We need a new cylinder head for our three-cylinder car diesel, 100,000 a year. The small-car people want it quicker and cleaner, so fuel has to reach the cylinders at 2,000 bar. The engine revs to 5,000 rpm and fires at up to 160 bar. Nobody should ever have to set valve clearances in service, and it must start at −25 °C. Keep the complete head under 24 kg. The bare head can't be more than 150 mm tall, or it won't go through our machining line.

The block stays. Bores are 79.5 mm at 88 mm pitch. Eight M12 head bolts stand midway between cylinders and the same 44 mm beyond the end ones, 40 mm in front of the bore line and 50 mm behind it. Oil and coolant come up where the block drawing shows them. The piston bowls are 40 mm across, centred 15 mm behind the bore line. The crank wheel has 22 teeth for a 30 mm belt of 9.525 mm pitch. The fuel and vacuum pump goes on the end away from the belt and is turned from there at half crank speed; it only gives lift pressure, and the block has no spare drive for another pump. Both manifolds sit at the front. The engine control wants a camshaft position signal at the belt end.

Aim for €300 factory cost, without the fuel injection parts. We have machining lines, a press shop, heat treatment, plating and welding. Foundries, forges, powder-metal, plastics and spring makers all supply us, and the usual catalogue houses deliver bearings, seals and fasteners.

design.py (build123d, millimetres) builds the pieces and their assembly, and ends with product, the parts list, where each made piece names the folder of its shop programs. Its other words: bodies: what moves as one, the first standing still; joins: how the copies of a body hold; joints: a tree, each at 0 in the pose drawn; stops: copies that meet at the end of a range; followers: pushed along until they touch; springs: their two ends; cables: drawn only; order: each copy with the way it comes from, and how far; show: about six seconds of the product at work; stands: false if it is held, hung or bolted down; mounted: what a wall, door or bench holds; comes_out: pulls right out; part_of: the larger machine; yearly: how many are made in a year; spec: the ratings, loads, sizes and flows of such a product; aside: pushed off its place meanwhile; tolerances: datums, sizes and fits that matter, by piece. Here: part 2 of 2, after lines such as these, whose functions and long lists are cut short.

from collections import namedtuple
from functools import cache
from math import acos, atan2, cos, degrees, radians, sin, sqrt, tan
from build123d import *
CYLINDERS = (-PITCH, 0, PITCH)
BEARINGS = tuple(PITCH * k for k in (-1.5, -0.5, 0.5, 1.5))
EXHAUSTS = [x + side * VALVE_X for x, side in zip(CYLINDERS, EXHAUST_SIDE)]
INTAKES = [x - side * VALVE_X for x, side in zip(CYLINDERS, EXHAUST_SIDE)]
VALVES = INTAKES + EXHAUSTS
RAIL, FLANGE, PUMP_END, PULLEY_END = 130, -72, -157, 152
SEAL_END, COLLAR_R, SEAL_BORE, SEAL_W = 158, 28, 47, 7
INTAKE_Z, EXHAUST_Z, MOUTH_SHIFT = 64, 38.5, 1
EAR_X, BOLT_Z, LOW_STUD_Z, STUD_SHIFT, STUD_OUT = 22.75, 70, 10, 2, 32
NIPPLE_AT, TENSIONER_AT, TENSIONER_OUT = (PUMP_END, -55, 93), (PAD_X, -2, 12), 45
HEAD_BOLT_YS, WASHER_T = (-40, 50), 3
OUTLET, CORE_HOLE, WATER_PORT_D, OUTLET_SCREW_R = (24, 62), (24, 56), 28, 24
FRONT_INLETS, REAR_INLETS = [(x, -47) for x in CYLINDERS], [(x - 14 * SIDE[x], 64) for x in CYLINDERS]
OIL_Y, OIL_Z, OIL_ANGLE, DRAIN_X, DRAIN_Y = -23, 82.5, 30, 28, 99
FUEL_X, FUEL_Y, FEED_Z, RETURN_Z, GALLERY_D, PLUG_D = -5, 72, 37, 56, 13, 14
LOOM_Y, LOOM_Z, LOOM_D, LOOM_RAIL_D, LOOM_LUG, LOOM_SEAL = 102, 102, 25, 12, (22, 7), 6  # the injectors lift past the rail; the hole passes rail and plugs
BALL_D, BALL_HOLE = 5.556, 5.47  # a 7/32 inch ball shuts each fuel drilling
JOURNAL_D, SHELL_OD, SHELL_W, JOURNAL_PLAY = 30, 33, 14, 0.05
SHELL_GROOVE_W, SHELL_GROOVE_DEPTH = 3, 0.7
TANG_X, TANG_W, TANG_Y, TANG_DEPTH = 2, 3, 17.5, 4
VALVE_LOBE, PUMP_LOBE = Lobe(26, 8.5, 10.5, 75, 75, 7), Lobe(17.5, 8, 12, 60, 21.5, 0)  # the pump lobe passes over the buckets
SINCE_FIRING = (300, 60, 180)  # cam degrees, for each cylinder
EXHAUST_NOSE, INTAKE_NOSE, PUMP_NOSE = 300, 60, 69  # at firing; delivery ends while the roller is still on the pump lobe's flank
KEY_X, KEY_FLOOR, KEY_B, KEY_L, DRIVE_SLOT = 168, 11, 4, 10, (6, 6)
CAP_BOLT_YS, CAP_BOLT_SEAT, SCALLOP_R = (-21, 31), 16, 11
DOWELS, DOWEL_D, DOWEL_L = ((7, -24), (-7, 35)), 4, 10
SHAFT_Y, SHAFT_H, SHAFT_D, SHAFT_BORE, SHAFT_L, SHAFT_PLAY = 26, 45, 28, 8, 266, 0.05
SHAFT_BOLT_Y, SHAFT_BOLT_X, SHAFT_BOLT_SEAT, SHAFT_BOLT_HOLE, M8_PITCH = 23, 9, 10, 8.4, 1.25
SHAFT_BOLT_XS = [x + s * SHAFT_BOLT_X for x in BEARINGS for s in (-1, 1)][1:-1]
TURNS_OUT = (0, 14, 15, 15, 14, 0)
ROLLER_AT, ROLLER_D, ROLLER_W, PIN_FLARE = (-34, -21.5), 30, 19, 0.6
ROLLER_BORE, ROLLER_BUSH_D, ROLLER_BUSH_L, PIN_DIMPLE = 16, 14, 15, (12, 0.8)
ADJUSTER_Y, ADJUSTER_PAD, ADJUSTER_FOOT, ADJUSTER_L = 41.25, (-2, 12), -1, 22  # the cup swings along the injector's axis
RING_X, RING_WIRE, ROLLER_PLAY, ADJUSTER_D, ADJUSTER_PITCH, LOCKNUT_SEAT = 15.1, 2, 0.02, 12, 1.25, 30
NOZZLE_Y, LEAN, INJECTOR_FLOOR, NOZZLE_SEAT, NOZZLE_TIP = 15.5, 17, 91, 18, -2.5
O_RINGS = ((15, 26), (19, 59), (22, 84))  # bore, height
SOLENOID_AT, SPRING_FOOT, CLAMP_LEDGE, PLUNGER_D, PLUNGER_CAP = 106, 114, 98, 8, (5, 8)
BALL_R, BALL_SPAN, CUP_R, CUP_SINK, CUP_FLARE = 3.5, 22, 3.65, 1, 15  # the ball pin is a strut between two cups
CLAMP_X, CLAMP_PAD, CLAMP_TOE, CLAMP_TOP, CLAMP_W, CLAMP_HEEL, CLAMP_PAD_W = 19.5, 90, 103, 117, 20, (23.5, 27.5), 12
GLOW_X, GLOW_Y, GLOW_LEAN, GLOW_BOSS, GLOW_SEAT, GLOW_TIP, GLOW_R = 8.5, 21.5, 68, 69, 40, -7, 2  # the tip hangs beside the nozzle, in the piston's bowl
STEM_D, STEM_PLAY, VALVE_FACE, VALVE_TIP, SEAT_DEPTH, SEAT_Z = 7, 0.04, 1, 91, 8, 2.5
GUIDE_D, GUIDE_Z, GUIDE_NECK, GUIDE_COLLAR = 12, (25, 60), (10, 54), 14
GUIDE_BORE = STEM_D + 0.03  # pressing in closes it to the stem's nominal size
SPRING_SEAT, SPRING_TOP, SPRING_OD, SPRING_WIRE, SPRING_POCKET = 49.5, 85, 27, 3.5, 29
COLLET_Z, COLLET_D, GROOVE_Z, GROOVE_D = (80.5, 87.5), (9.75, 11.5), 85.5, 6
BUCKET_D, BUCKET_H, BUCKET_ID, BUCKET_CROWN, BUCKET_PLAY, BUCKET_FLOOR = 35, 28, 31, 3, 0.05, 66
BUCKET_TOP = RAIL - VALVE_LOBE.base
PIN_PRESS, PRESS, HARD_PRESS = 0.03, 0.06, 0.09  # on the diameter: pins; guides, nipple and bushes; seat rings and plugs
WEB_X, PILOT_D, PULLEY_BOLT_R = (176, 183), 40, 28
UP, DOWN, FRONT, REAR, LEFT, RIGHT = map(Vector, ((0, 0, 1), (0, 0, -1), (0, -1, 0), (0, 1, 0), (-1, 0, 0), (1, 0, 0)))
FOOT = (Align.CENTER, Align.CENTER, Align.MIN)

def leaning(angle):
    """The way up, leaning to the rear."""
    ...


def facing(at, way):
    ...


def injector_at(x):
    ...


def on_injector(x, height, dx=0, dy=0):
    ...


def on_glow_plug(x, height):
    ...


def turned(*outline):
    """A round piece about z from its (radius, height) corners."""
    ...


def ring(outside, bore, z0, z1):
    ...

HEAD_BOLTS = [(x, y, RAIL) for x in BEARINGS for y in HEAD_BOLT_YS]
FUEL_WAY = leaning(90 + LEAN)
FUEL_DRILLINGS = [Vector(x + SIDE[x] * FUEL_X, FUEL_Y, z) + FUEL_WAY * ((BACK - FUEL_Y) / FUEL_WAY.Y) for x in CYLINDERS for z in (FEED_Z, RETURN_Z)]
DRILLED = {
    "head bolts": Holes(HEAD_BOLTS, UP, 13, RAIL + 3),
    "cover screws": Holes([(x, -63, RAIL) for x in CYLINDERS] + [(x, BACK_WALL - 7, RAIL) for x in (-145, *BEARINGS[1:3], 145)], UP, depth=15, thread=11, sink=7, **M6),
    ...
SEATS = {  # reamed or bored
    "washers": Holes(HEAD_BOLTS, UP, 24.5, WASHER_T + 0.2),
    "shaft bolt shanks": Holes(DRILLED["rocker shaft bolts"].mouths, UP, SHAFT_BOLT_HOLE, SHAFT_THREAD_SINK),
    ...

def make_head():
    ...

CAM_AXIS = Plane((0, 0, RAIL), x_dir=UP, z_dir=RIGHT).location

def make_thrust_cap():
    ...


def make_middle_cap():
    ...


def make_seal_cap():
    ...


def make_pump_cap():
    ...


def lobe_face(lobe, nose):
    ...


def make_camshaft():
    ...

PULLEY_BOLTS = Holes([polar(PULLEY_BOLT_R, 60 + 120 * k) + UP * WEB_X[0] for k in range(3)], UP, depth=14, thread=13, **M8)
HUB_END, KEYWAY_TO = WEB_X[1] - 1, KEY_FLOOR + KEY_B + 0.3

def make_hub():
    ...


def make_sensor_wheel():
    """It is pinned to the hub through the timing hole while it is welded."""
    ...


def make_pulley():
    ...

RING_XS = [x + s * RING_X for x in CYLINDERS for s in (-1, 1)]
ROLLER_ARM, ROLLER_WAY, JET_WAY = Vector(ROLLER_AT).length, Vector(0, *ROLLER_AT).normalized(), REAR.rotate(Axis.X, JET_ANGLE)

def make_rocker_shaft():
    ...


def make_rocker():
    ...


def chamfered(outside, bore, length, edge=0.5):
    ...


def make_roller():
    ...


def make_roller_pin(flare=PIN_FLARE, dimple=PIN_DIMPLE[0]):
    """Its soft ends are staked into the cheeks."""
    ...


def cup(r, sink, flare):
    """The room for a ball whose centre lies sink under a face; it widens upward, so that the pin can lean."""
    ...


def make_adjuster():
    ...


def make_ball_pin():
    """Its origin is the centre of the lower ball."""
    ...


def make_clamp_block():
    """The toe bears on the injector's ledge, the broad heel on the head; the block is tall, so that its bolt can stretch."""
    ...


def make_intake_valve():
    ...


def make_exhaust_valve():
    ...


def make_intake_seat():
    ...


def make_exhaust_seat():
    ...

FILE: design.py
GUIDE_OUTLINE = [(5, GUIDE_Z[0]), ((GUIDE_D + PRESS) / 2, GUIDE_Z[0] + 4), ((GUIDE_D + PRESS) / 2, SPRING_SEAT), (GUIDE_COLLAR / 2, SPRING_SEAT),
                 (GUIDE_COLLAR / 2, GUIDE_NECK[1]), (GUIDE_NECK[0] / 2, GUIDE_NECK[1]), (GUIDE_NECK[0] / 2, GUIDE_Z[1] - 0.5), (GUIDE_NECK[0] / 2 - 0.5, GUIDE_Z[1])]


def make_valve_guide():
    return turned((GUIDE_BORE / 2, GUIDE_Z[0]), *GUIDE_OUTLINE, (GUIDE_BORE / 2, GUIDE_Z[1]))


def make_valve_spring():
    return ring(SPRING_OD, SPRING_OD - 2 * SPRING_WIRE, 0, SPRING_TOP - SPRING_SEAT)


RETAINER_OUTLINE = [(COLLET_D[0] / 2, COLLET_Z[0]), (7.4, COLLET_Z[0]), (9.7, SPRING_TOP - 2), (9.7, SPRING_TOP), (12.5, SPRING_TOP), (12.5, COLLET_Z[1]), (COLLET_D[1] / 2, COLLET_Z[1])]


def make_retainer():
    return turned(*RETAINER_OUTLINE)


def make_collet():
    r, bead = (STEM_D - STEM_PLAY) / 2, GROOVE_D / 2 + 0.03
    with BuildPart() as collet:
        add(turned((r, COLLET_Z[0]), (COLLET_D[0] / 2, COLLET_Z[0]), (COLLET_D[1] / 2, COLLET_Z[1]), (r, COLLET_Z[1]),
                   (r, GROOVE_Z + 1), (bead, GROOVE_Z + 1), (bead, GROOVE_Z - 0.9), (r, GROOVE_Z - 0.9)))
        split(bisect_by=Plane.YZ.offset(0.4))
    return collet.part


BUCKET_GROOVE, BUCKET_OIL_Z = (82, 89, 0.5), 87.5


def make_bucket():
    r, foot = (BUCKET_D - BUCKET_PLAY) / 2, BUCKET_TOP - BUCKET_H
    with BuildPart() as cup:
        add(turned((BUCKET_ID / 2, foot), (r - 0.5, foot), (r, foot + 0.5), (r, BUCKET_TOP - 0.3), (r - 0.3, BUCKET_TOP), (0, BUCKET_TOP),
                   (0, BUCKET_TOP - BUCKET_CROWN), (BUCKET_ID / 2 - 1, BUCKET_TOP - BUCKET_CROWN), (BUCKET_ID / 2, BUCKET_TOP - BUCKET_CROWN - 1)))
        add(ring(BUCKET_D, 2 * (r - BUCKET_GROOVE[2]), *BUCKET_GROOVE[:2]), mode=Mode.SUBTRACT)
        add(facing((0, 0, BUCKET_OIL_Z), FRONT) * ring(2, 0, 0, r), mode=Mode.SUBTRACT)
    return cup.part


# ---------------------------------------------------------------- pipes
NIPPLE_OUTLINE = [(3.5, -11.5), (4 + PRESS / 2, -10), (4 + PRESS / 2, 0), (6, 0), (6, 2), (4, 2), (4, 25), (4.6, 26), (4.6, 28), (3.7, 31)]
NIPPLE_BORE = 5


def make_nipple():
    return turned((NIPPLE_BORE / 2, NIPPLE_OUTLINE[0][1]), *NIPPLE_OUTLINE, (NIPPLE_BORE / 2, NIPPLE_OUTLINE[-1][1]))


TUBE_D, TUBE_WALL, TUBE_END, BUSH_L = 10, 1, PULLEY_END - 7, 9
BUSH_BORE, GUIDE_PLAY, BUSH_LEAD = TUBE_D - HARD_PRESS, 0.1, (0.8, 1.5)
TUBE_HOLES = [x + dx for x in CYLINDERS for dx in (-20, 20)]


def make_fuel_tube():
    with BuildPart() as tube:
        add(ring(TUBE_D, TUBE_D - 2 * TUBE_WALL, PUMP_END, TUBE_END))
        add([facing((0, 0, z), RIGHT) * ring(2, 0, 0, TUBE_D) for z in TUBE_HOLES], mode=Mode.SUBTRACT)
    return tube.part


def tube_sleeve(bore):
    """Both mouths are funnels that find the tube's end."""
    r, z = bore / 2, BUSH_L / 2
    with BuildPart() as sleeve:
        add(chamfered(PLUG_D + PRESS, bore, BUSH_L))
        add([Rot(turn, 0, 0) * turned((0, z), (r + BUSH_LEAD[0], z), (r, z - BUSH_LEAD[1]), (0, z - BUSH_LEAD[1])) for turn in (0, 180)], mode=Mode.SUBTRACT)
    return sleeve.part


def make_tube_bush():
    return tube_sleeve(BUSH_BORE)


def make_tube_guide():
    """The tube's far end slides in it as the head warms."""
    return tube_sleeve(TUBE_D + GUIDE_PLAY)


# ---------------------------------------------------------------- bought pieces
def make_socket_screw(d, length, head):
    with BuildPart() as screw:
        add(turned((0, -length), (d / 2 - 0.6, -length), (d / 2, 0.6 - length), (d / 2, 0), (head / 2, 0), (head / 2, 0.9 * d), (head / 2 - 0.08 * d, d), (0, d)))
        with BuildSketch(Plane.XY.offset(d)):
            RegularPolygon({6: 5, 8: 6}[d] / 2, 6, major_radius=False)
        extrude(amount=-0.55 * d, mode=Mode.SUBTRACT)
    return screw.part


def make_hexagon(flats, height, *others, bore=0):
    with BuildPart() as piece:
        with BuildSketch():
            RegularPolygon(flats / 2, 6, major_radius=False)
            if bore:
                Circle(bore / 2, mode=Mode.SUBTRACT)
        extrude(amount=height)
        add(list(others))
    return piece.part


def make_stud(out):
    return turned((0, -12), (3.4, -12), (4, -11.4), (4, out - 1.5), (2.8, out), (0, out))


def make_dowel():
    with BuildPart() as pin:
        Cylinder(DOWEL_D / 2, DOWEL_L, align=FOOT)
        chamfer(pin.edges().filter_by(GeomType.CIRCLE), 0.4)
    return pin.part


def make_torus(d, cord):
    with BuildPart() as piece:
        Torus(d / 2, cord / 2)
    return piece.part


def make_snap_ring():
    with BuildPart() as wire:
        Torus((SHAFT_D - SHAFT_PLAY) / 2, RING_WIRE / 2)
        with Locations((-SHAFT_D / 2, 0, 0)):
            Box(6, 3, 6, mode=Mode.SUBTRACT)
    return wire.part


def make_key():
    with BuildPart() as key:
        with BuildSketch():
            SlotOverall(KEY_L, KEY_B)
        extrude(amount=KEY_B)
    return key.part


def make_shell(lower=False):
    """A half with its tang, oil holes and the groove that leads oil round to the cap.
    The lower one carries the injection on its full width: its groove runs only from the feed hole to the front joint face"""
    with BuildPart() as shell:
        add(facing((0, 0, 0), RIGHT) * ring(SHELL_OD, JOURNAL_D, -SHELL_W / 2, SHELL_W / 2))
        split(bisect_by=Plane.XY, keep=Keep.BOTTOM)
        with BuildSketch():
            with Locations((0, -JOURNAL_D / 2)):
                Rectangle(SHELL_GROOVE_W, 2 * SHELL_GROOVE_DEPTH)
        revolve(axis=Axis.X, revolution_arc=90 - OIL_ANGLE if lower else 180, mode=Mode.SUBTRACT)
        with Locations((TANG_X, TANG_Y - 1, 0.1 - TANG_DEPTH)):
            Box(TANG_W - 0.1, 2, TANG_DEPTH - 0.1, align=FOOT)
        add([facing((0, 0, 0), -leaning(s * OIL_ANGLE)) * ring(4, 0, 0, SHELL_OD) for s in ([1] if lower else [-1, 1])], mode=Mode.SUBTRACT)
    return shell.part


def make_cam_seal():
    r, big = (JOURNAL_D - JOURNAL_PLAY) / 2, SEAL_BORE / 2 + 0.1
    return turned((big - 0.6, 0), (big, 0.7), (big, SEAL_W), (big - 2, SEAL_W), (big - 2.4, 2), (r + 2, 2), (r + 2.5, 6.5), (r + 1.6, 6.5), (r, 5), (r + 1.5, 0))


def make_stem_seal():
    r, stem, top = GUIDE_NECK[0] / 2 - 0.3, (STEM_D - STEM_PLAY) / 2, GUIDE_Z[1]
    return turned((r, GUIDE_NECK[1] + 0.5), (r + 1.5, GUIDE_NECK[1] + 0.5), (r + 1.5, top + 1), (r, top + 2), (r, top + 4), (stem, top + 4), (stem, top + 3), (stem + 0.5, top), (r, top))


def make_lash_element():
    """Piston, ball valve and reservoir funnel of the hydraulic bucket."""
    r, crown = (BUCKET_ID + HARD_PRESS) / 2, BUCKET_TOP - BUCKET_CROWN
    return turned((0, VALVE_TIP), (6, VALVE_TIP), (6, 93), (7.5, 93), (14.1, 89), (14.1, 83), (r, 83), (r, 85.5), (14.9, 85.5), (14.9, 89.5), (7.5, 94), (7.5, crown), (0, crown))


def make_injector():
    seat = NOZZLE_SEAT + 1.5
    with BuildPart() as body:
        add(turned((0, NOZZLE_TIP), (3.5, NOZZLE_TIP + 2), (3.5, seat), (8.8, seat), (8.8, 32), (8, 33), (8, 48), (9.5, 49), (9.5, 55), (10.8, 56), (10.8, 63), (10, 64),
                   (10, 78), (12.3, 80), (12.3, SPRING_FOOT), (8.5, SPRING_FOOT), (8.5, 135), (0, 135)))
        add([ring(30, bore, z - 1.35, z + 1.35) for bore, z in O_RINGS], mode=Mode.SUBTRACT)
        with BuildSketch(Plane.XY.offset(INJECTOR_FLOOR + 2)):
            RectangleRounded(27, 30, 5)
        extrude(amount=SPRING_FOOT - INJECTOR_FLOOR - 2)
        with Locations((15, 0, CLAMP_LEDGE)):
            Box(10, 40, CLAMP_TOE - CLAMP_LEDGE + 1, align=FOOT, mode=Mode.SUBTRACT)
        add(facing((0, 14, SOLENOID_AT), REAR) * turned((0, 0), (10, 0), (10, 3), (13, 3), (13, 16), (9.5, 19), (9.5, 24), (0, 24)))
        with Locations((0, 41, SOLENOID_AT)):
            Box(14, 8, 10)
        add(ring(PLUNGER_D, 0, 100, 140), mode=Mode.SUBTRACT)
    return body.part

def make_plunger():
    """With its spring cap; the origin is the centre of the cup for the ball pin."""
    r, (under, top) = PLUNGER_D / 2 - 0.03, PLUNGER_CAP
    with BuildPart() as plunger:
        add(turned((0, -29), (r, -29), (r, -6), (8.5, -6), (8.5, under), (14, under), (14, top), (0, top)))
        add(cup(BALL_R, top, 2), mode=Mode.SUBTRACT)
    return plunger.part


def make_injector_spring(length):
    with BuildPart() as spring:
        with BuildLine() as path:
            Helix(length / 6.5, length, 11.7)
        with BuildSketch(Plane(path.line @ 0, z_dir=path.line % 0)):
            Circle(2.25)
        sweep(is_frenet=True)
        split(bisect_by=Plane.XY.offset(0.01))
        split(bisect_by=Plane.XY.offset(length - 0.01), keep=Keep.BOTTOM)
    return spring.part


def make_glow_plug():
    """It seals on its cone; the hexagon stays clear of the head."""
    cone = lambda r: (r, -GLOW_SEAT - (4.5 - r) / tan(radians(DRILLED["glow plugs"].point / 2)))
    tip = GLOW_TIP - GLOW_BOSS
    sheath = turned((0, tip), (0.7 * GLOW_R, tip + 0.6), (GLOW_R, tip + GLOW_R), cone(GLOW_R), cone(4.2), (4.2, -13), (5, -13), (5, 2), (2, 2), (2, 26), (0, 26))
    return Pos(0, 0, 2) * make_hexagon(10, 10, Pos(0, 0, -2) * sheath)


def make_cup_plug(d):
    r = (d + HARD_PRESS) / 2
    return turned((0, -5), (r - 1, -5), (r, -4), (r, 0), (r - 1, 0), (r - 1, -4), (0, -4))


def make_ball(d):
    with BuildPart() as ball:
        Sphere(d / 2)
    return ball.part


def make_loom():
    """The round connector in the end wall with its lug, and the rail that carries the leads."""
    r, rail, end = LOOM_D / 2 - 0.1, LOOM_RAIL_D / 2, PUMP_END - 105
    with BuildPart() as loom:
        add(turned((0, 16), (r + 2, 16), (r + 2, 0), (r, 0), (r, -20), (rail, -22), (rail, end), (0, end)))
        add(ring(30, O_RINGS[2][0], -LOOM_SEAL - 1.35, -LOOM_SEAL + 1.35), mode=Mode.SUBTRACT)
        with BuildSketch():
            SlotCenterPoint((-LOOM_LUG[0] / 2, 0), (0, 0), 16)
            with Locations((-LOOM_LUG[0], 0)):
                Circle(3.3, mode=Mode.SUBTRACT)
        extrude(amount=LOOM_LUG[1])
    return loom.part


# ---------------------------------------------------------------- the pose
DECK = Pos(0, 0, GLOW_R * sin(radians(GLOW_LEAN)) - on_glow_plug(0, GLOW_TIP + GLOW_R).Z)
PIVOT = Vector(0, SHAFT_Y, RAIL + SHAFT_H)


def rocker_at(x, since):
    """The rocker with its roller lying on the lobe."""
    lobe, low, high = CAM_AXIS * Pos(0, 0, x) * lobe_face(PUMP_LOBE, PUMP_NOSE - since), 0, 40
    for _ in range(20):
        place = Location(PIVOT + RIGHT * x, (-(low + high) / 2, 0, 0))
        clear = lobe.distance_to((place * Pos(0, *ROLLER_AT)).position) > ROLLER_D / 2
        low, high = (low, (low + high) / 2) if clear else ((low + high) / 2, high)
    return place


def ball_height(rocker):
    """How far up the injector's axis the pin's lower ball lies, while the upper one bears in the adjuster's cup."""
    centre = (injector_at(rocker.position.X).inverse() * rocker * Pos(0, ADJUSTER_Y, ADJUSTER_FOOT + CUP_SINK)).position
    return centre.Z + sqrt((CUP_R - BALL_R) ** 2 - centre.Y ** 2) - BALL_SPAN


ROCKERS = [rocker_at(x, since) for x, since in zip(CYLINDERS, SINCE_FIRING)]
ROCKER_ENDS = [rocker_at(0, since) for since in (300, PUMP_NOSE - 19)]  # on the base circle, and on the nose
BALLS = [ball_height(rocker) for rocker in ROCKERS]
SPRING_LENGTHS = [ball + PLUNGER_CAP[0] - SPRING_FOOT for ball in BALLS]

if __name__ == "__main__":
    head, camshaft, hub, sensor_wheel, pulley = make_head(), make_camshaft(), make_hub(), make_sensor_wheel(), make_pulley()
    pump_cap, thrust_cap, middle_cap, seal_cap = make_pump_cap(), make_thrust_cap(), make_middle_cap(), make_seal_cap()
    intake_seat, exhaust_seat, intake_valve, exhaust_valve = make_intake_seat(), make_exhaust_seat(), make_intake_valve(), make_exhaust_valve()
    valve_guide, valve_spring, retainer, collet, bucket = make_valve_guide(), make_valve_spring(), make_retainer(), make_collet(), make_bucket()
    rocker_shaft, rocker, roller, roller_pin, adjuster = make_rocker_shaft(), make_rocker(), make_roller(), make_roller_pin(), make_adjuster()
    ball_pin, clamp_block, nipple, fuel_tube, tube_bush = make_ball_pin(), make_clamp_block(), make_nipple(), make_fuel_tube(), make_tube_bush()
    injector, plunger, glow_plug, loom, lash_element = make_injector(), make_plunger(), make_glow_plug(), make_loom(), make_lash_element()
    shell, lower_shell, key, cam_seal, stem_seal, snap_ring = make_shell(), make_shell(lower=True), make_key(), make_cam_seal(), make_stem_seal(), make_snap_ring()
    m6x30, m6x40, m6x16, m8x100 = *(make_socket_screw(6, length, 10) for length in (30, 40, 16)), make_socket_screw(8, 100, 13)
    washer, stud, plug, ball = ring(24, 13, 0, WASHER_T), make_stud(STUD_OUT), make_cup_plug(PLUG_D), make_ball(BALL_D)
    pulley_bolt, locknut = make_hexagon(13, 8, ring(18, 0, 0, 1.5), ring(8, 0, -16, 0)), make_hexagon(18, 6, bore=12)
    small_ring, middle_ring, large_ring = (make_torus(bore + 2, 2) for bore, _ in O_RINGS)
    shaft_plug, heat_washer, dowel = make_cup_plug(SHAFT_BORE), ring(16, 7.2, 0, 1.5), make_dowel()
    roller_bush = ring(ROLLER_BORE + PIN_PRESS, ROLLER_BUSH_D, -ROLLER_BUSH_L / 2, ROLLER_BUSH_L / 2)
    connector = Plane((PUMP_END, LOOM_Y, LOOM_Z), x_dir=UP, z_dir=LEFT).location
    valves, injectors = [Pos(x, 0, 0) for x in VALVES], [injector_at(x) for x in CYLINDERS]
    rollers = [place * Plane((0, *ROLLER_AT), x_dir=-ROLLER_WAY, z_dir=RIGHT).location for place in ROCKERS]
    assembly = Compound(children=[
        DECK * head,  # Head-1
        *[DECK * place * intake_seat for place in valves[:3]],  # Intake seat
        *[DECK * place * exhaust_seat for place in valves[3:]],  # Exhaust seat
        *[DECK * place * valve_guide for place in valves],  # Valve guide
        *[DECK * place * stem_seal for place in valves],  # Stem seal
        *[DECK * place * intake_valve for place in valves[:3]],  # Intake valve
        *[DECK * place * exhaust_valve for place in valves[3:]],  # Exhaust valve
        *[DECK * place * Pos(0, 0, SPRING_SEAT) * valve_spring for place in valves],  # Valve spring
        *[DECK * place * retainer for place in valves],  # Retainer
        *[DECK * place * Rot(0, 0, turn) * collet for place in valves for turn in (0, 180)],  # Collet
        *[DECK * place * bucket for place in valves],  # Bucket
        *[DECK * place * lash_element for place in valves],  # Lash element
        *[DECK * Pos(x, y, z - SEATS["washers"].depth) * washer for x, y, z in HEAD_BOLTS],  # Head bolt washer
        *[DECK * Pos(x, 0, RAIL) * lower_shell for x in BEARINGS],  # Lower bearing shell
        *[DECK * Location((x, 0, RAIL), (0, 180, 0)) * shell for x in BEARINGS],  # Bearing shell
        *[DECK * Pos(x, y, z - DOWEL_L / 2) * dowel for x, y, z in SEATS["dowels"].mouths],  # Dowel
        DECK * CAM_AXIS * camshaft,  # Camshaft-1
        DECK * Pos(BEARINGS[0], 0, RAIL) * pump_cap,  # Pump cap-1
        DECK * Pos(BEARINGS[1], 0, RAIL) * thrust_cap,  # Thrust cap-1
        DECK * Pos(BEARINGS[2], 0, RAIL) * middle_cap,  # Middle cap-1
        DECK * Pos(BEARINGS[3], 0, RAIL) * seal_cap,  # Seal cap-1
        *[DECK * Pos(x, y, RAIL + CAP_BOLT_SEAT) * m6x30 for x in BEARINGS for y in CAP_BOLT_YS],  # Cap bolt
        DECK * facing((SEAL_END, 0, RAIL), LEFT) * cam_seal,  # Cam seal-1
        DECK * Pos(KEY_X, 0, RAIL + KEY_FLOOR) * key,  # Key-1
        DECK * CAM_AXIS * hub,  # Hub-1
        DECK * CAM_AXIS * sensor_wheel,  # Sensor wheel-1
        DECK * CAM_AXIS * pulley,  # Pulley-1
        DECK * CAM_AXIS * Pos(0, 0, HUB_END) * ring(35, 13, 0, 5),  # Hub washer-1
        DECK * CAM_AXIS * Pos(0, 0, HUB_END + 5) * make_hexagon(18, 7.5, ring(12, 0, -35, 0)),  # Hub bolt-1
        *[DECK * CAM_AXIS * Pos(at.X, at.Y, WEB_X[1]) * pulley_bolt for at in PULLEY_BOLTS.mouths],  # Pulley bolt
        *[DECK * place * injector for place in injectors],  # Injector
        *[DECK * place * Pos(0, 0, z) * plunger for place, z in zip(injectors, BALLS)],  # Plunger
        *[DECK * place * Pos(0, 0, z) * ball_pin for place, z in zip(injectors, BALLS)],  # Ball pin
        DECK * injectors[0] * Pos(0, 0, SPRING_FOOT) * make_injector_spring(SPRING_LENGTHS[0]),  # Left injector spring-1
        DECK * injectors[1] * Pos(0, 0, SPRING_FOOT) * make_injector_spring(SPRING_LENGTHS[1]),  # Middle injector spring-1
        DECK * injectors[2] * Pos(0, 0, SPRING_FOOT) * make_injector_spring(SPRING_LENGTHS[2]),  # Right injector spring-1
        *[DECK * place * Pos(0, 0, O_RINGS[0][1]) * small_ring for place in injectors],  # Nozzle O ring
        *[DECK * place * Pos(0, 0, O_RINGS[1][1]) * middle_ring for place in injectors],  # Middle O ring
        *[DECK * place * Pos(0, 0, O_RINGS[2][1]) * large_ring for place in injectors],  # Body O ring
        *[DECK * place * Pos(0, 0, NOZZLE_SEAT) * heat_washer for place in injectors],  # Heat washer
        *[DECK * place * clamp_block for place in injectors],  # Clamp block
        *[DECK * place * Pos(CLAMP_X, 0, CLAMP_TOP) * m6x40 for place in injectors],  # Clamp bolt
        DECK * Pos(PIVOT) * rocker_shaft,  # Rocker shaft-1
        *[DECK * facing(PIVOT + way * SHAFT_L / 2, way) * shaft_plug for way in (LEFT, RIGHT)],  # Shaft plug
        *[DECK * facing(PIVOT + RIGHT * x, RIGHT) * snap_ring for x in RING_XS],  # Snap ring
        *[DECK * place * rocker for place in ROCKERS],  # Rocker
        *[DECK * place * roller for place in rollers],  # Roller
        *[DECK * place * roller_bush for place in rollers],  # Roller bush
        *[DECK * place * roller_pin for place in rollers],  # Roller pin
        *[DECK * place * Pos(0, ADJUSTER_Y, ADJUSTER_FOOT) * adjuster for place in ROCKERS],  # Adjuster
        *[DECK * place * Pos(0, ADJUSTER_Y, ADJUSTER_PAD[1]) * locknut for place in ROCKERS],  # Locknut
        *[DECK * Pos(x, SHAFT_BOLT_Y, PIVOT.Z + SHAFT_BOLT_SEAT + turns * M8_PITCH) * m8x100 for x, turns in zip(SHAFT_BOLT_XS, TURNS_OUT)],  # Shaft bolt
        *[DECK * facing(at, FRONT) * stud for at in DRILLED["exhaust studs"].mouths],  # Exhaust stud
        DECK * facing(TENSIONER_AT, RIGHT) * make_stud(TENSIONER_OUT),  # Tensioner stud-1
        DECK * facing(NIPPLE_AT, LEFT) * nipple,  # Nipple-1
        DECK * Plane((0, FUEL_Y, FEED_Z), x_dir=UP, z_dir=RIGHT).location * fuel_tube,  # Fuel tube-1
        DECK * facing((PUMP_END + BUSH_L / 2, FUEL_Y, FEED_Z), RIGHT) * tube_bush,  # Tube bush-1
        DECK * facing((TUBE_END - BUSH_L / 2, FUEL_Y, FEED_Z), RIGHT) * make_tube_guide(),  # Tube guide-1
        *[DECK * facing(at, way) * plug for at, way in [(at, LEFT) for at in SEATS["plugs, pump end"].mouths[:2]] + [(at, RIGHT) for at in SEATS["plugs, pulley end"].mouths]],  # Gallery plug
        DECK * facing((PULLEY_END - 1, *CORE_HOLE), RIGHT) * make_cup_plug(WATER_PORT_D + 2),  # Core plug-1
        *[DECK * Pos(at - FUEL_WAY * 3.5) * ball for at in FUEL_DRILLINGS],  # Sealing ball
        *[DECK * facing(at, leaning(GLOW_LEAN)) * glow_plug for at in DRILLED["glow plugs"].mouths],  # Glow plug
        DECK * connector * loom,  # Loom-1
        DECK * connector * Pos(0, 0, -LOOM_SEAL) * large_ring,  # Loom O ring-1
        DECK * connector * Pos(-LOOM_LUG[0], 0, LOOM_LUG[1]) * m6x16,  # Loom screw-1
    ])


def made(folder, material, finish, **more):
    return {"folder": folder, "material": material, "finish": finish, **more}


def bought(name, finish="bright steel", material="steel", **more):
    return {"bought": name, "finish": finish, "material": material, **more}


def thread(d, pitch, z0, z1, male=True, y=0):
    return {"male": male, "d": d, "pitch": pitch, "from": [0, y, z0], "to": [0, y, z1]}


def point(*at):
    return list((DECK * Pos(*at)).position)


def copies(name, count, first=1):
    return [f"{name}-{k}" for k in range(first, first + count)]


def put(names, way, travel, **more):
    return {"put": [names] if isinstance(names, str) else names, "from": list(way), "travel": travel, **more}


VALVE_NAMES = copies("Intake valve", 3) + copies("Exhaust valve", 3)
SEAT_NAMES = copies("Intake seat", 3) + copies("Exhaust seat", 3)
CAP_NAMES = ["Pump cap-1", "Thrust cap-1", "Middle cap-1", "Seal cap-1"]
SPRING_NAMES = [f"{side} injector spring" for side in ("Left", "Middle", "Right")]
SIX, THREE, LOOSE = range(1, 7), range(1, 4), range(2, 6)
INJECTOR_WAY, INJECTOR_UNIT = leaning(LEAN), f"unit injector 2000 bar, {PLUNGER_D} mm plunger, with solenoid valve"
ALUMINIUM, GROUND, DARK = "aluminium", "bright steel", "blackened steel"

product = {
    "name": "Three-cylinder diesel cylinder head with camshaft and unit injectors",
    "yearly": 100000,
    "part_of": "diesel engine",
    "stands": False,
    "mounted": ["Head-1"],
    "pieces": {
        "Head": made("head", "aluminium A356", ALUMINIUM),  # head and caps leave the foundry as T6; they are bored apart instead of bolted together
        **{name[:-2]: made(name[:-2].lower().replace(" ", "_"), "aluminium A356", ALUMINIUM) for name in CAP_NAMES},
        "Camshaft": made("camshaft", "alloy steel 42CrMo4", GROUND),
        "Hub": made("hub", "case-hardening steel 16MnCr5", DARK),
        "Sensor wheel": made("sensor_wheel", "steel DC01", DARK),
        "Pulley": made("pulley", "sintered steel", DARK),
        "Rocker shaft": made("rocker_shaft", "alloy steel 42CrMo4", DARK),
        "Rocker": made("rocker", "alloy steel 42CrMo4", DARK, threads=[thread(ADJUSTER_D, ADJUSTER_PITCH, -4, ADJUSTER_PAD[1], False, ADJUSTER_Y)]),
        "Roller": made("roller", "bearing steel 100Cr6", GROUND),
        "Roller pin": made("roller_pin", "case-hardening steel 16MnCr5", GROUND, set=True),
        "Adjuster": made("adjuster", "alloy steel 42CrMo4", DARK, threads=[thread(ADJUSTER_D, ADJUSTER_PITCH, 0, ADJUSTER_L)]),
        "Ball pin": made("ball_pin", "bearing steel 100Cr6", GROUND),
        "Clamp block": made("clamp_block", "sintered steel", DARK),
        "Intake valve": made("intake_valve", "stainless steel 420", GROUND),
        "Exhaust valve": made("exhaust_valve", "stainless steel 316", GROUND),
        "Intake seat": made("intake_seat", "sintered steel", GROUND),
        "Exhaust seat": made("exhaust_seat", "sintered steel", GROUND),
        "Valve guide": made("valve_guide", "brass C360", "brass"),
        "Valve spring": made("valve_spring", "spring steel", DARK),  # valve-grade Cr-Si wire
        "Retainer": made("retainer", "case-hardening steel 16MnCr5", GROUND),
        "Collet": made("collet", "case-hardening steel 16MnCr5", GROUND),
        "Bucket": made("bucket", "case-hardening steel 16MnCr5", GROUND),
        "Nipple": made("nipple", "free-cutting steel 11SMnPb30", "brass"),
        "Fuel tube": made("fuel_tube", "mild steel S235", GROUND),
        "Tube bush": made("tube_bush", "cold-heading steel C10C", GROUND),
        "Tube guide": made("tube_guide", "cold-heading steel C10C", GROUND),
        "Injector": bought(INJECTOR_UNIT, DARK),
        "Plunger": bought(INJECTOR_UNIT),
        **{name: bought(INJECTOR_UNIT, DARK, "spring steel") for name in SPRING_NAMES},  # one spring at three lengths
        "Nozzle O ring": {"bought": "ORING 15x2", "material": "rubber FKM"},
        "Middle O ring": {"bought": "ORING 19x2", "material": "rubber FKM"},
        "Loom O ring": {"bought": "ORING 22x2", "material": "rubber FKM"},
        "Body O ring": {"bought": "ORING 22x2", "material": "rubber FKM"},
        "Heat washer": bought("injector heat washer 7.2 x 16 x 1.5", "copper", "copper"),
        "Glow plug": bought("glow plug 11 V, M10x1, cone seat", threads=[thread(10, 1, 0, -13)]),
        "Loom": bought("injector loom with round connector and screw lug", "black plastic", "PA6-GF30"),
        "Lash element": bought("hydraulic lash element for a 35 mm bucket"),
        "Stem seal": bought("valve stem seal 7 x 10", "black rubber", "rubber FKM"),
        "Cam seal": bought("rotary shaft seal 30 x 47 x 7, type A, FKM", "black rubber", "rubber FKM"),
        "Bearing shell": bought("plain bearing half shell ISO 3548, grooved, 30 x 33 x 14", material="steel-backed bronze"),  # drawn without its crush
        "Lower bearing shell": bought("plain bearing half shell ISO 3548, part-grooved, 30 x 33 x 14", material="steel-backed bronze"),  # drawn without its crush
        "Roller bush": bought("wrapped bush ISO 3547, steel-backed bronze, 14 x 16 x 15", "bronze", "steel-backed bronze"),
        "Key": bought("parallel key DIN6885 A 4 x 4 x 10, steel C45", material="steel C45"),
        "Snap ring": bought("round wire snap ring DIN 7993 A28, wire 2", DARK, "spring steel", flexible=True),
        "Head bolt washer": bought("hardened washer EN 14399-5 M12, 13 x 24 x 3", DARK),
        "Hub washer": bought("heavy washer DIN 6340 M12, 35 x 5", DARK),
        "Hub bolt": bought("hexagon bolt ISO 8676 M12x1.5 x 35, class 10.9", DARK, threads=[thread(12, 1.5, 0, -35)]),
        "Pulley bolt": bought("hex flange bolt M8 x 16, class 10.9, DIN 6921", DARK, threads=[thread(8, M8_PITCH, 0, -16)]),
        "Cap bolt": {"bought": "ISO4762 M6x30", "finish": DARK},
        "Clamp bolt": {"bought": "ISO4762 M6x40 10.9", "finish": DARK},  # tightened by angle to 13 to 15 kN, and used once
        "Loom screw": {"bought": "ISO4762 M6x16", "finish": DARK},
        "Dowel": {"bought": "ISO2338 4x10"},
        "Shaft bolt": {"bought": "ISO4762 M8x100 10.9", "finish": DARK},  # tightened by angle to 21 to 26 kN, the inner ones first
        "Locknut": {"bought": "ISO4035 M12x1.25", "finish": DARK},
        **{name: bought(f"stud GB/T 899 M8 x {out}, tap end 12", DARK, threads=[thread(8, M8_PITCH, 0, -12)]) for name, out in (("Exhaust stud", STUD_OUT), ("Tensioner stud", TENSIONER_OUT))},
        "Gallery plug": bought("cup plug DIN 443, 14"),  # cup plugs come about 0.2 over and go in with sealant; drawn as pressed
        "Shaft plug": bought("cup plug DIN 443, 8"),
        "Core plug": bought("cup plug DIN 443, 30"),
        "Sealing ball": {"bought": "BALL 5.556"},  # the hole is also staked behind it
    },
    "tolerances": {"Head": {"features": [  # reamed or bored
        {"at": [x, y, z], "d": SEATS[name].d, "size": "H7"}
        for name, z in (("guides", SPRING_SEAT - 5), ("buckets", BUCKET_FLOOR + 5), ("dowels", RAIL - DOWEL_L / 4)) for x, y, _ in SEATS[name].mouths]}},

    "bodies": {
        "head": ["Head-1"],
        "cam": ["Camshaft-1", "Key-1", "Hub-1", "Sensor wheel-1", "Pulley-1", "Hub washer-1", "Hub bolt-1", *copies("Pulley bolt", 3)],  # the pulley is timed 8 degrees either way in its slots, then clamped
        **{f"bucket {k}": [f"Bucket-{k}", f"Lash element-{k}"] for k in SIX},
        **{f"valve {k}": [VALVE_NAMES[k - 1], f"Retainer-{k}", *copies("Collet", 2, 2 * k - 1)] for k in SIX},
        **{f"rocker {k}": [f"{name}-{k}" for name in ("Rocker", "Roller pin", "Adjuster", "Locknut")] for k in THREE},  # the adjuster is set once and locked
        **{f"roller {k}": [f"Roller-{k}", f"Roller bush-{k}"] for k in THREE},
        **{f"plunger {k}": [f"Plunger-{k}", f"Ball pin-{k}"] for k in THREE},  # the pin lies loose in its cups and leans a little
        **{f"bolt {k}": [f"Shaft bolt-{k}"] for k in LOOSE},
    },
    "joins": [
        *[[name, "Head-1", "press"] for name in (*SEAT_NAMES, *copies("Valve guide", 6), *copies("Gallery plug", 6), *copies("Sealing ball", 6),
                                                 *copies("Dowel", 8), "Tube bush-1", "Tube guide-1", "Core plug-1", "Nipple-1")],
        ["Tube bush-1", "Fuel tube-1", "press"],
        *[[name, "Rocker shaft-1", "press"] for name in copies("Shaft plug", 2)],
        *[[f"{a}-{k}", f"{b}-{k}", "press"] for a, b in (("Stem seal", "Valve guide"), ("Lash element", "Bucket")) for k in SIX],
        *[[f"{a}-{k}", f"{b}-{k}", how] for a, b, how in (("Roller bush", "Roller", "press"), ("Roller pin", "Rocker", "press"), ("Roller pin", "Rocker", "stake")) for k in THREE],
        ["Sensor wheel-1", "Hub-1", "weld"],
    ],
    "joints": [
        {"name": "cam", "type": "hinge", "on": "head", "moves": "cam", "at": point(0, 0, RAIL), "axis": list(LEFT)},
        *[{"name": f"{name} {k}", "type": "slide", "on": "head", "moves": f"{name} {k}", "at": point(x, 0, z), "axis": list(DOWN), "range": [0, VALVE_LOBE.lift]}
          for name, z in (("bucket", BUCKET_TOP - BUCKET_H / 2), ("valve", sum(GUIDE_Z) / 2)) for k, x in zip(SIX, VALVES)],  # both may also turn
        *[{"name": f"rocker {k}", "type": "hinge", "on": "head", "moves": f"rocker {k}", "at": point(rocker.position), "axis": list(LEFT),
           "range": [rocker.orientation.X - end.orientation.X for end in ROCKER_ENDS]} for k, rocker in zip(THREE, ROCKERS)],
        *[{"name": f"roller {k}", "type": "hinge", "on": f"rocker {k}", "moves": f"roller {k}", "at": point((rocker * Pos(0, *ROLLER_AT)).position), "axis": list(RIGHT)}
          for k, rocker in zip(THREE, ROCKERS)],
        *[{"name": f"plunger {k}", "type": "slide", "on": "head", "moves": f"plunger {k}", "at": point(on_injector(x, 130)), "axis": list(-INJECTOR_WAY),
           "range": [ball - ball_height(end) for end in ROCKER_ENDS]} for k, x, ball in zip(THREE, CYLINDERS, BALLS)],
        *[{"name": f"bolt {k}", "type": "screw", "on": "head", "moves": f"bolt {k}", "at": point(SHAFT_BOLT_XS[k - 1], SHAFT_BOLT_Y, RAIL), "axis": list(DOWN),
           "pitch": M8_PITCH, "range": [360 * (TURNS_OUT[k - 1] - 37), 360 * TURNS_OUT[k - 1]], "comes_out": True} for k in LOOSE],
    ],
    "stops": [{"joint": f"bolt {k}", "at": 360 * TURNS_OUT[k - 1], "between": [f"Shaft bolt-{k}", "Rocker shaft-1"]} for k in LOOSE],
    "followers": [
        *[{"joint": f"bucket {k}", "between": [f"Bucket-{k}", "Camshaft-1"], "toward": -1} for k in SIX],
        *[{"joint": f"valve {k}", "between": [VALVE_NAMES[k - 1], f"Lash element-{k}"], "toward": -1} for k in SIX],
        *[{"joint": f"rocker {k}", "between": [f"Roller-{k}", "Camshaft-1"], "toward": -1} for k in THREE],
        *[{"joint": f"plunger {k}", "between": [f"Ball pin-{k}", f"Adjuster-{k}"], "toward": -1} for k in THREE],
    ],
    "springs": [
        *[{"copy": f"Valve spring-{k}", "from": ["head", point(x, 0, SPRING_SEAT)], "to": [f"valve {k}", point(x, 0, SPRING_TOP)]} for k, x in zip(SIX, VALVES)],
        *[{"copy": f"{name}-1", "from": ["head", point(on_injector(x, SPRING_FOOT))], "to": [f"plunger {k}", point(on_injector(x, SPRING_FOOT + length))]}
          for k, name, x, length in zip(THREE, SPRING_NAMES, CYLINDERS, SPRING_LENGTHS)],
    ],
    "cables": [{"d": 1.5, "finish": colour, "through": [["head", point(x + dx - 12, LOOM_Y, LOOM_Z - LOOM_RAIL_D / 2), list(DOWN)], ["head", point(on_injector(x, SOLENOID_AT, dx, 45)), list(-FUEL_WAY)]]}
               for x in CYLINDERS for dx, colour in ((-3, "red plastic"), (3, "brown plastic"))],
    "order": [
        {"put": ["Head-1"]},
        put(SEAT_NAMES, DOWN, 15),
        put(copies("Valve guide", 6), UP, 110),
        {"group": "fuel tube", "steps": [{"put": ["Fuel tube-1"]}, put("Tube bush-1", LEFT, 15)]},
        put("@fuel tube", LEFT, 310),
        put("Tube guide-1", RIGHT, 30),
        put([*copies("Gallery plug", 2), "Nipple-1"], LEFT, 20),
        put([*copies("Gallery plug", 4, 3), "Core plug-1", "Tensioner stud-1"], RIGHT, 20),
        put(copies("Sealing ball", 6), FUEL_WAY, 40),
        put(copies("Exhaust stud", 6), FRONT, 20),
        put(VALVE_NAMES, DOWN, 100),
        *[put(copies(name, 6), UP, 90) for name in ("Stem seal", "Valve spring", "Retainer")],
        *[{"put": [f"Collet-{2 * k - half}" for k in SIX], "path": [[2 * side, 0, 0], [0, 0, 60]], "aside": {f"Retainer-{k}": [0, 0, -8] for k in SIX}} for half, side in ((1, 1), (0, -1))],
        *[step for k in SIX for step in ({"group": f"bucket {k}", "steps": [{"put": [f"Bucket-{k}"]}, put(f"Lash element-{k}", DOWN, 30)]}, put(f"@bucket {k}", UP, 60))],
        put(copies("Head bolt washer", 8) + copies("Dowel", 8) + copies("Lower bearing shell", 4), UP, 30),
        put("Camshaft-1", UP, 50),
        put(copies("Bearing shell", 4), UP, 30),
        put(CAP_NAMES, UP, 40),  # with anaerobic flange sealant under the collars of the end caps
        put(copies("Cap bolt", 8), UP, 60),
        put("Cam seal-1", RIGHT, 30),
        put("Key-1", UP, 10),  # after the seal, whose lip it would cut
        {"group": "hub", "steps": [{"put": ["Hub-1"]}, put("Sensor wheel-1", LEFT, 15)]},
        *[put(names, RIGHT, 45) for names in ("@hub", "Hub washer-1", "Hub bolt-1", "Pulley-1", copies("Pulley bolt", 3))],
        *[step for k in THREE for step in (
            {"group": f"injector {k}", "steps": [
                {"put": [f"Injector-{k}", f"Plunger-{k}", f"{SPRING_NAMES[k - 1]}-1"]}, put(f"Ball pin-{k}", INJECTOR_WAY, 15),
                *[put(name, -INJECTOR_WAY, 90) for name in (f"Body O ring-{k}", f"Middle O ring-{k}", f"Nozzle O ring-{k}", f"Heat washer-{k}")],
                put(f"Clamp block-{k}", RIGHT, 15)]},
            put(f"@injector {k}", INJECTOR_WAY, 150))],
        put(copies("Clamp bolt", 3), INJECTOR_WAY, 90),
        {"group": "loom", "steps": [{"put": ["Loom-1"]}, put("Loom O ring-1", RIGHT, 270)]},
        put("@loom", LEFT, 270),  # its leads are plugged to the injectors afterwards
        put("Loom screw-1", LEFT, 20),
        {"group": "rocker gear", "steps": [
            {"put": ["Rocker shaft-1"]}, put("Shaft plug-1", LEFT, 10), put("Shaft plug-2", RIGHT, 10),
            *[step for k in THREE for step in (
                put(f"Snap ring-{2 * k - 1}", RIGHT, 250),
                {"group": f"roller {k}", "steps": [{"put": [f"Roller-{k}"]}, put(f"Roller bush-{k}", RIGHT, 20)]},
                {"group": f"rocker {k}", "steps": [{"put": [f"Rocker-{k}"]}, put(f"@roller {k}", FRONT, 40), put(f"Roller pin-{k}", RIGHT, 30),
                                                   *[put(f"{name}-{k}", Plane(ROCKERS[k - 1]).z_dir, 30) for name in ("Adjuster", "Locknut")]]},
                put(f"@rocker {k}", RIGHT, 250), put(f"Snap ring-{2 * k}", RIGHT, 250))]]},
        put("@rocker gear", INJECTOR_WAY, 60),  # its bolts draw it down against the injector springs
        put(copies("Shaft bolt", 6), UP, 90),
        put(copies("Glow plug", 3), leaning(GLOW_LEAN), 80),
    ],
    "spec": {
        "loads": [{"joint": "cam", "newton_metres": 135}, {"on": "Adjuster-2", "newtons": 10000, "way": list(INJECTOR_WAY)}],
        "flows": [
            *[{"of": "air", "bar": 2, "in": point(xs[0], FLANGE + 2, z), "out": point(xs[0], 10, VALVE_FACE / 2), "shut": {"cam": -SINCE_FIRING[0] % 360}, "open": {"cam": (nose - SINCE_FIRING[0] - 180) % 360}}
              for xs, z, nose in ((INTAKES, INTAKE_Z, INTAKE_NOSE), (EXHAUSTS, EXHAUST_Z, EXHAUST_NOSE))],
            *[{"of": "coolant", "bar": 2, "in": point(*inlets[2], 2), "out": point(PUMP_END + 2, *OUTLET), "bore": bore} for inlets, bore in ((REAR_INLETS, 10), (FRONT_INLETS, 5))],
        ],
    },
    "show": [
        {"move": {f"bolt {k}": 360 * TURNS_OUT[k - 1] for k in LOOSE}, "seconds": 1.5},
        {"move": {"cam": 720, **{f"roller {k}": 970 for k in THREE}}, "seconds": 5, "steady": True},
    ],
}
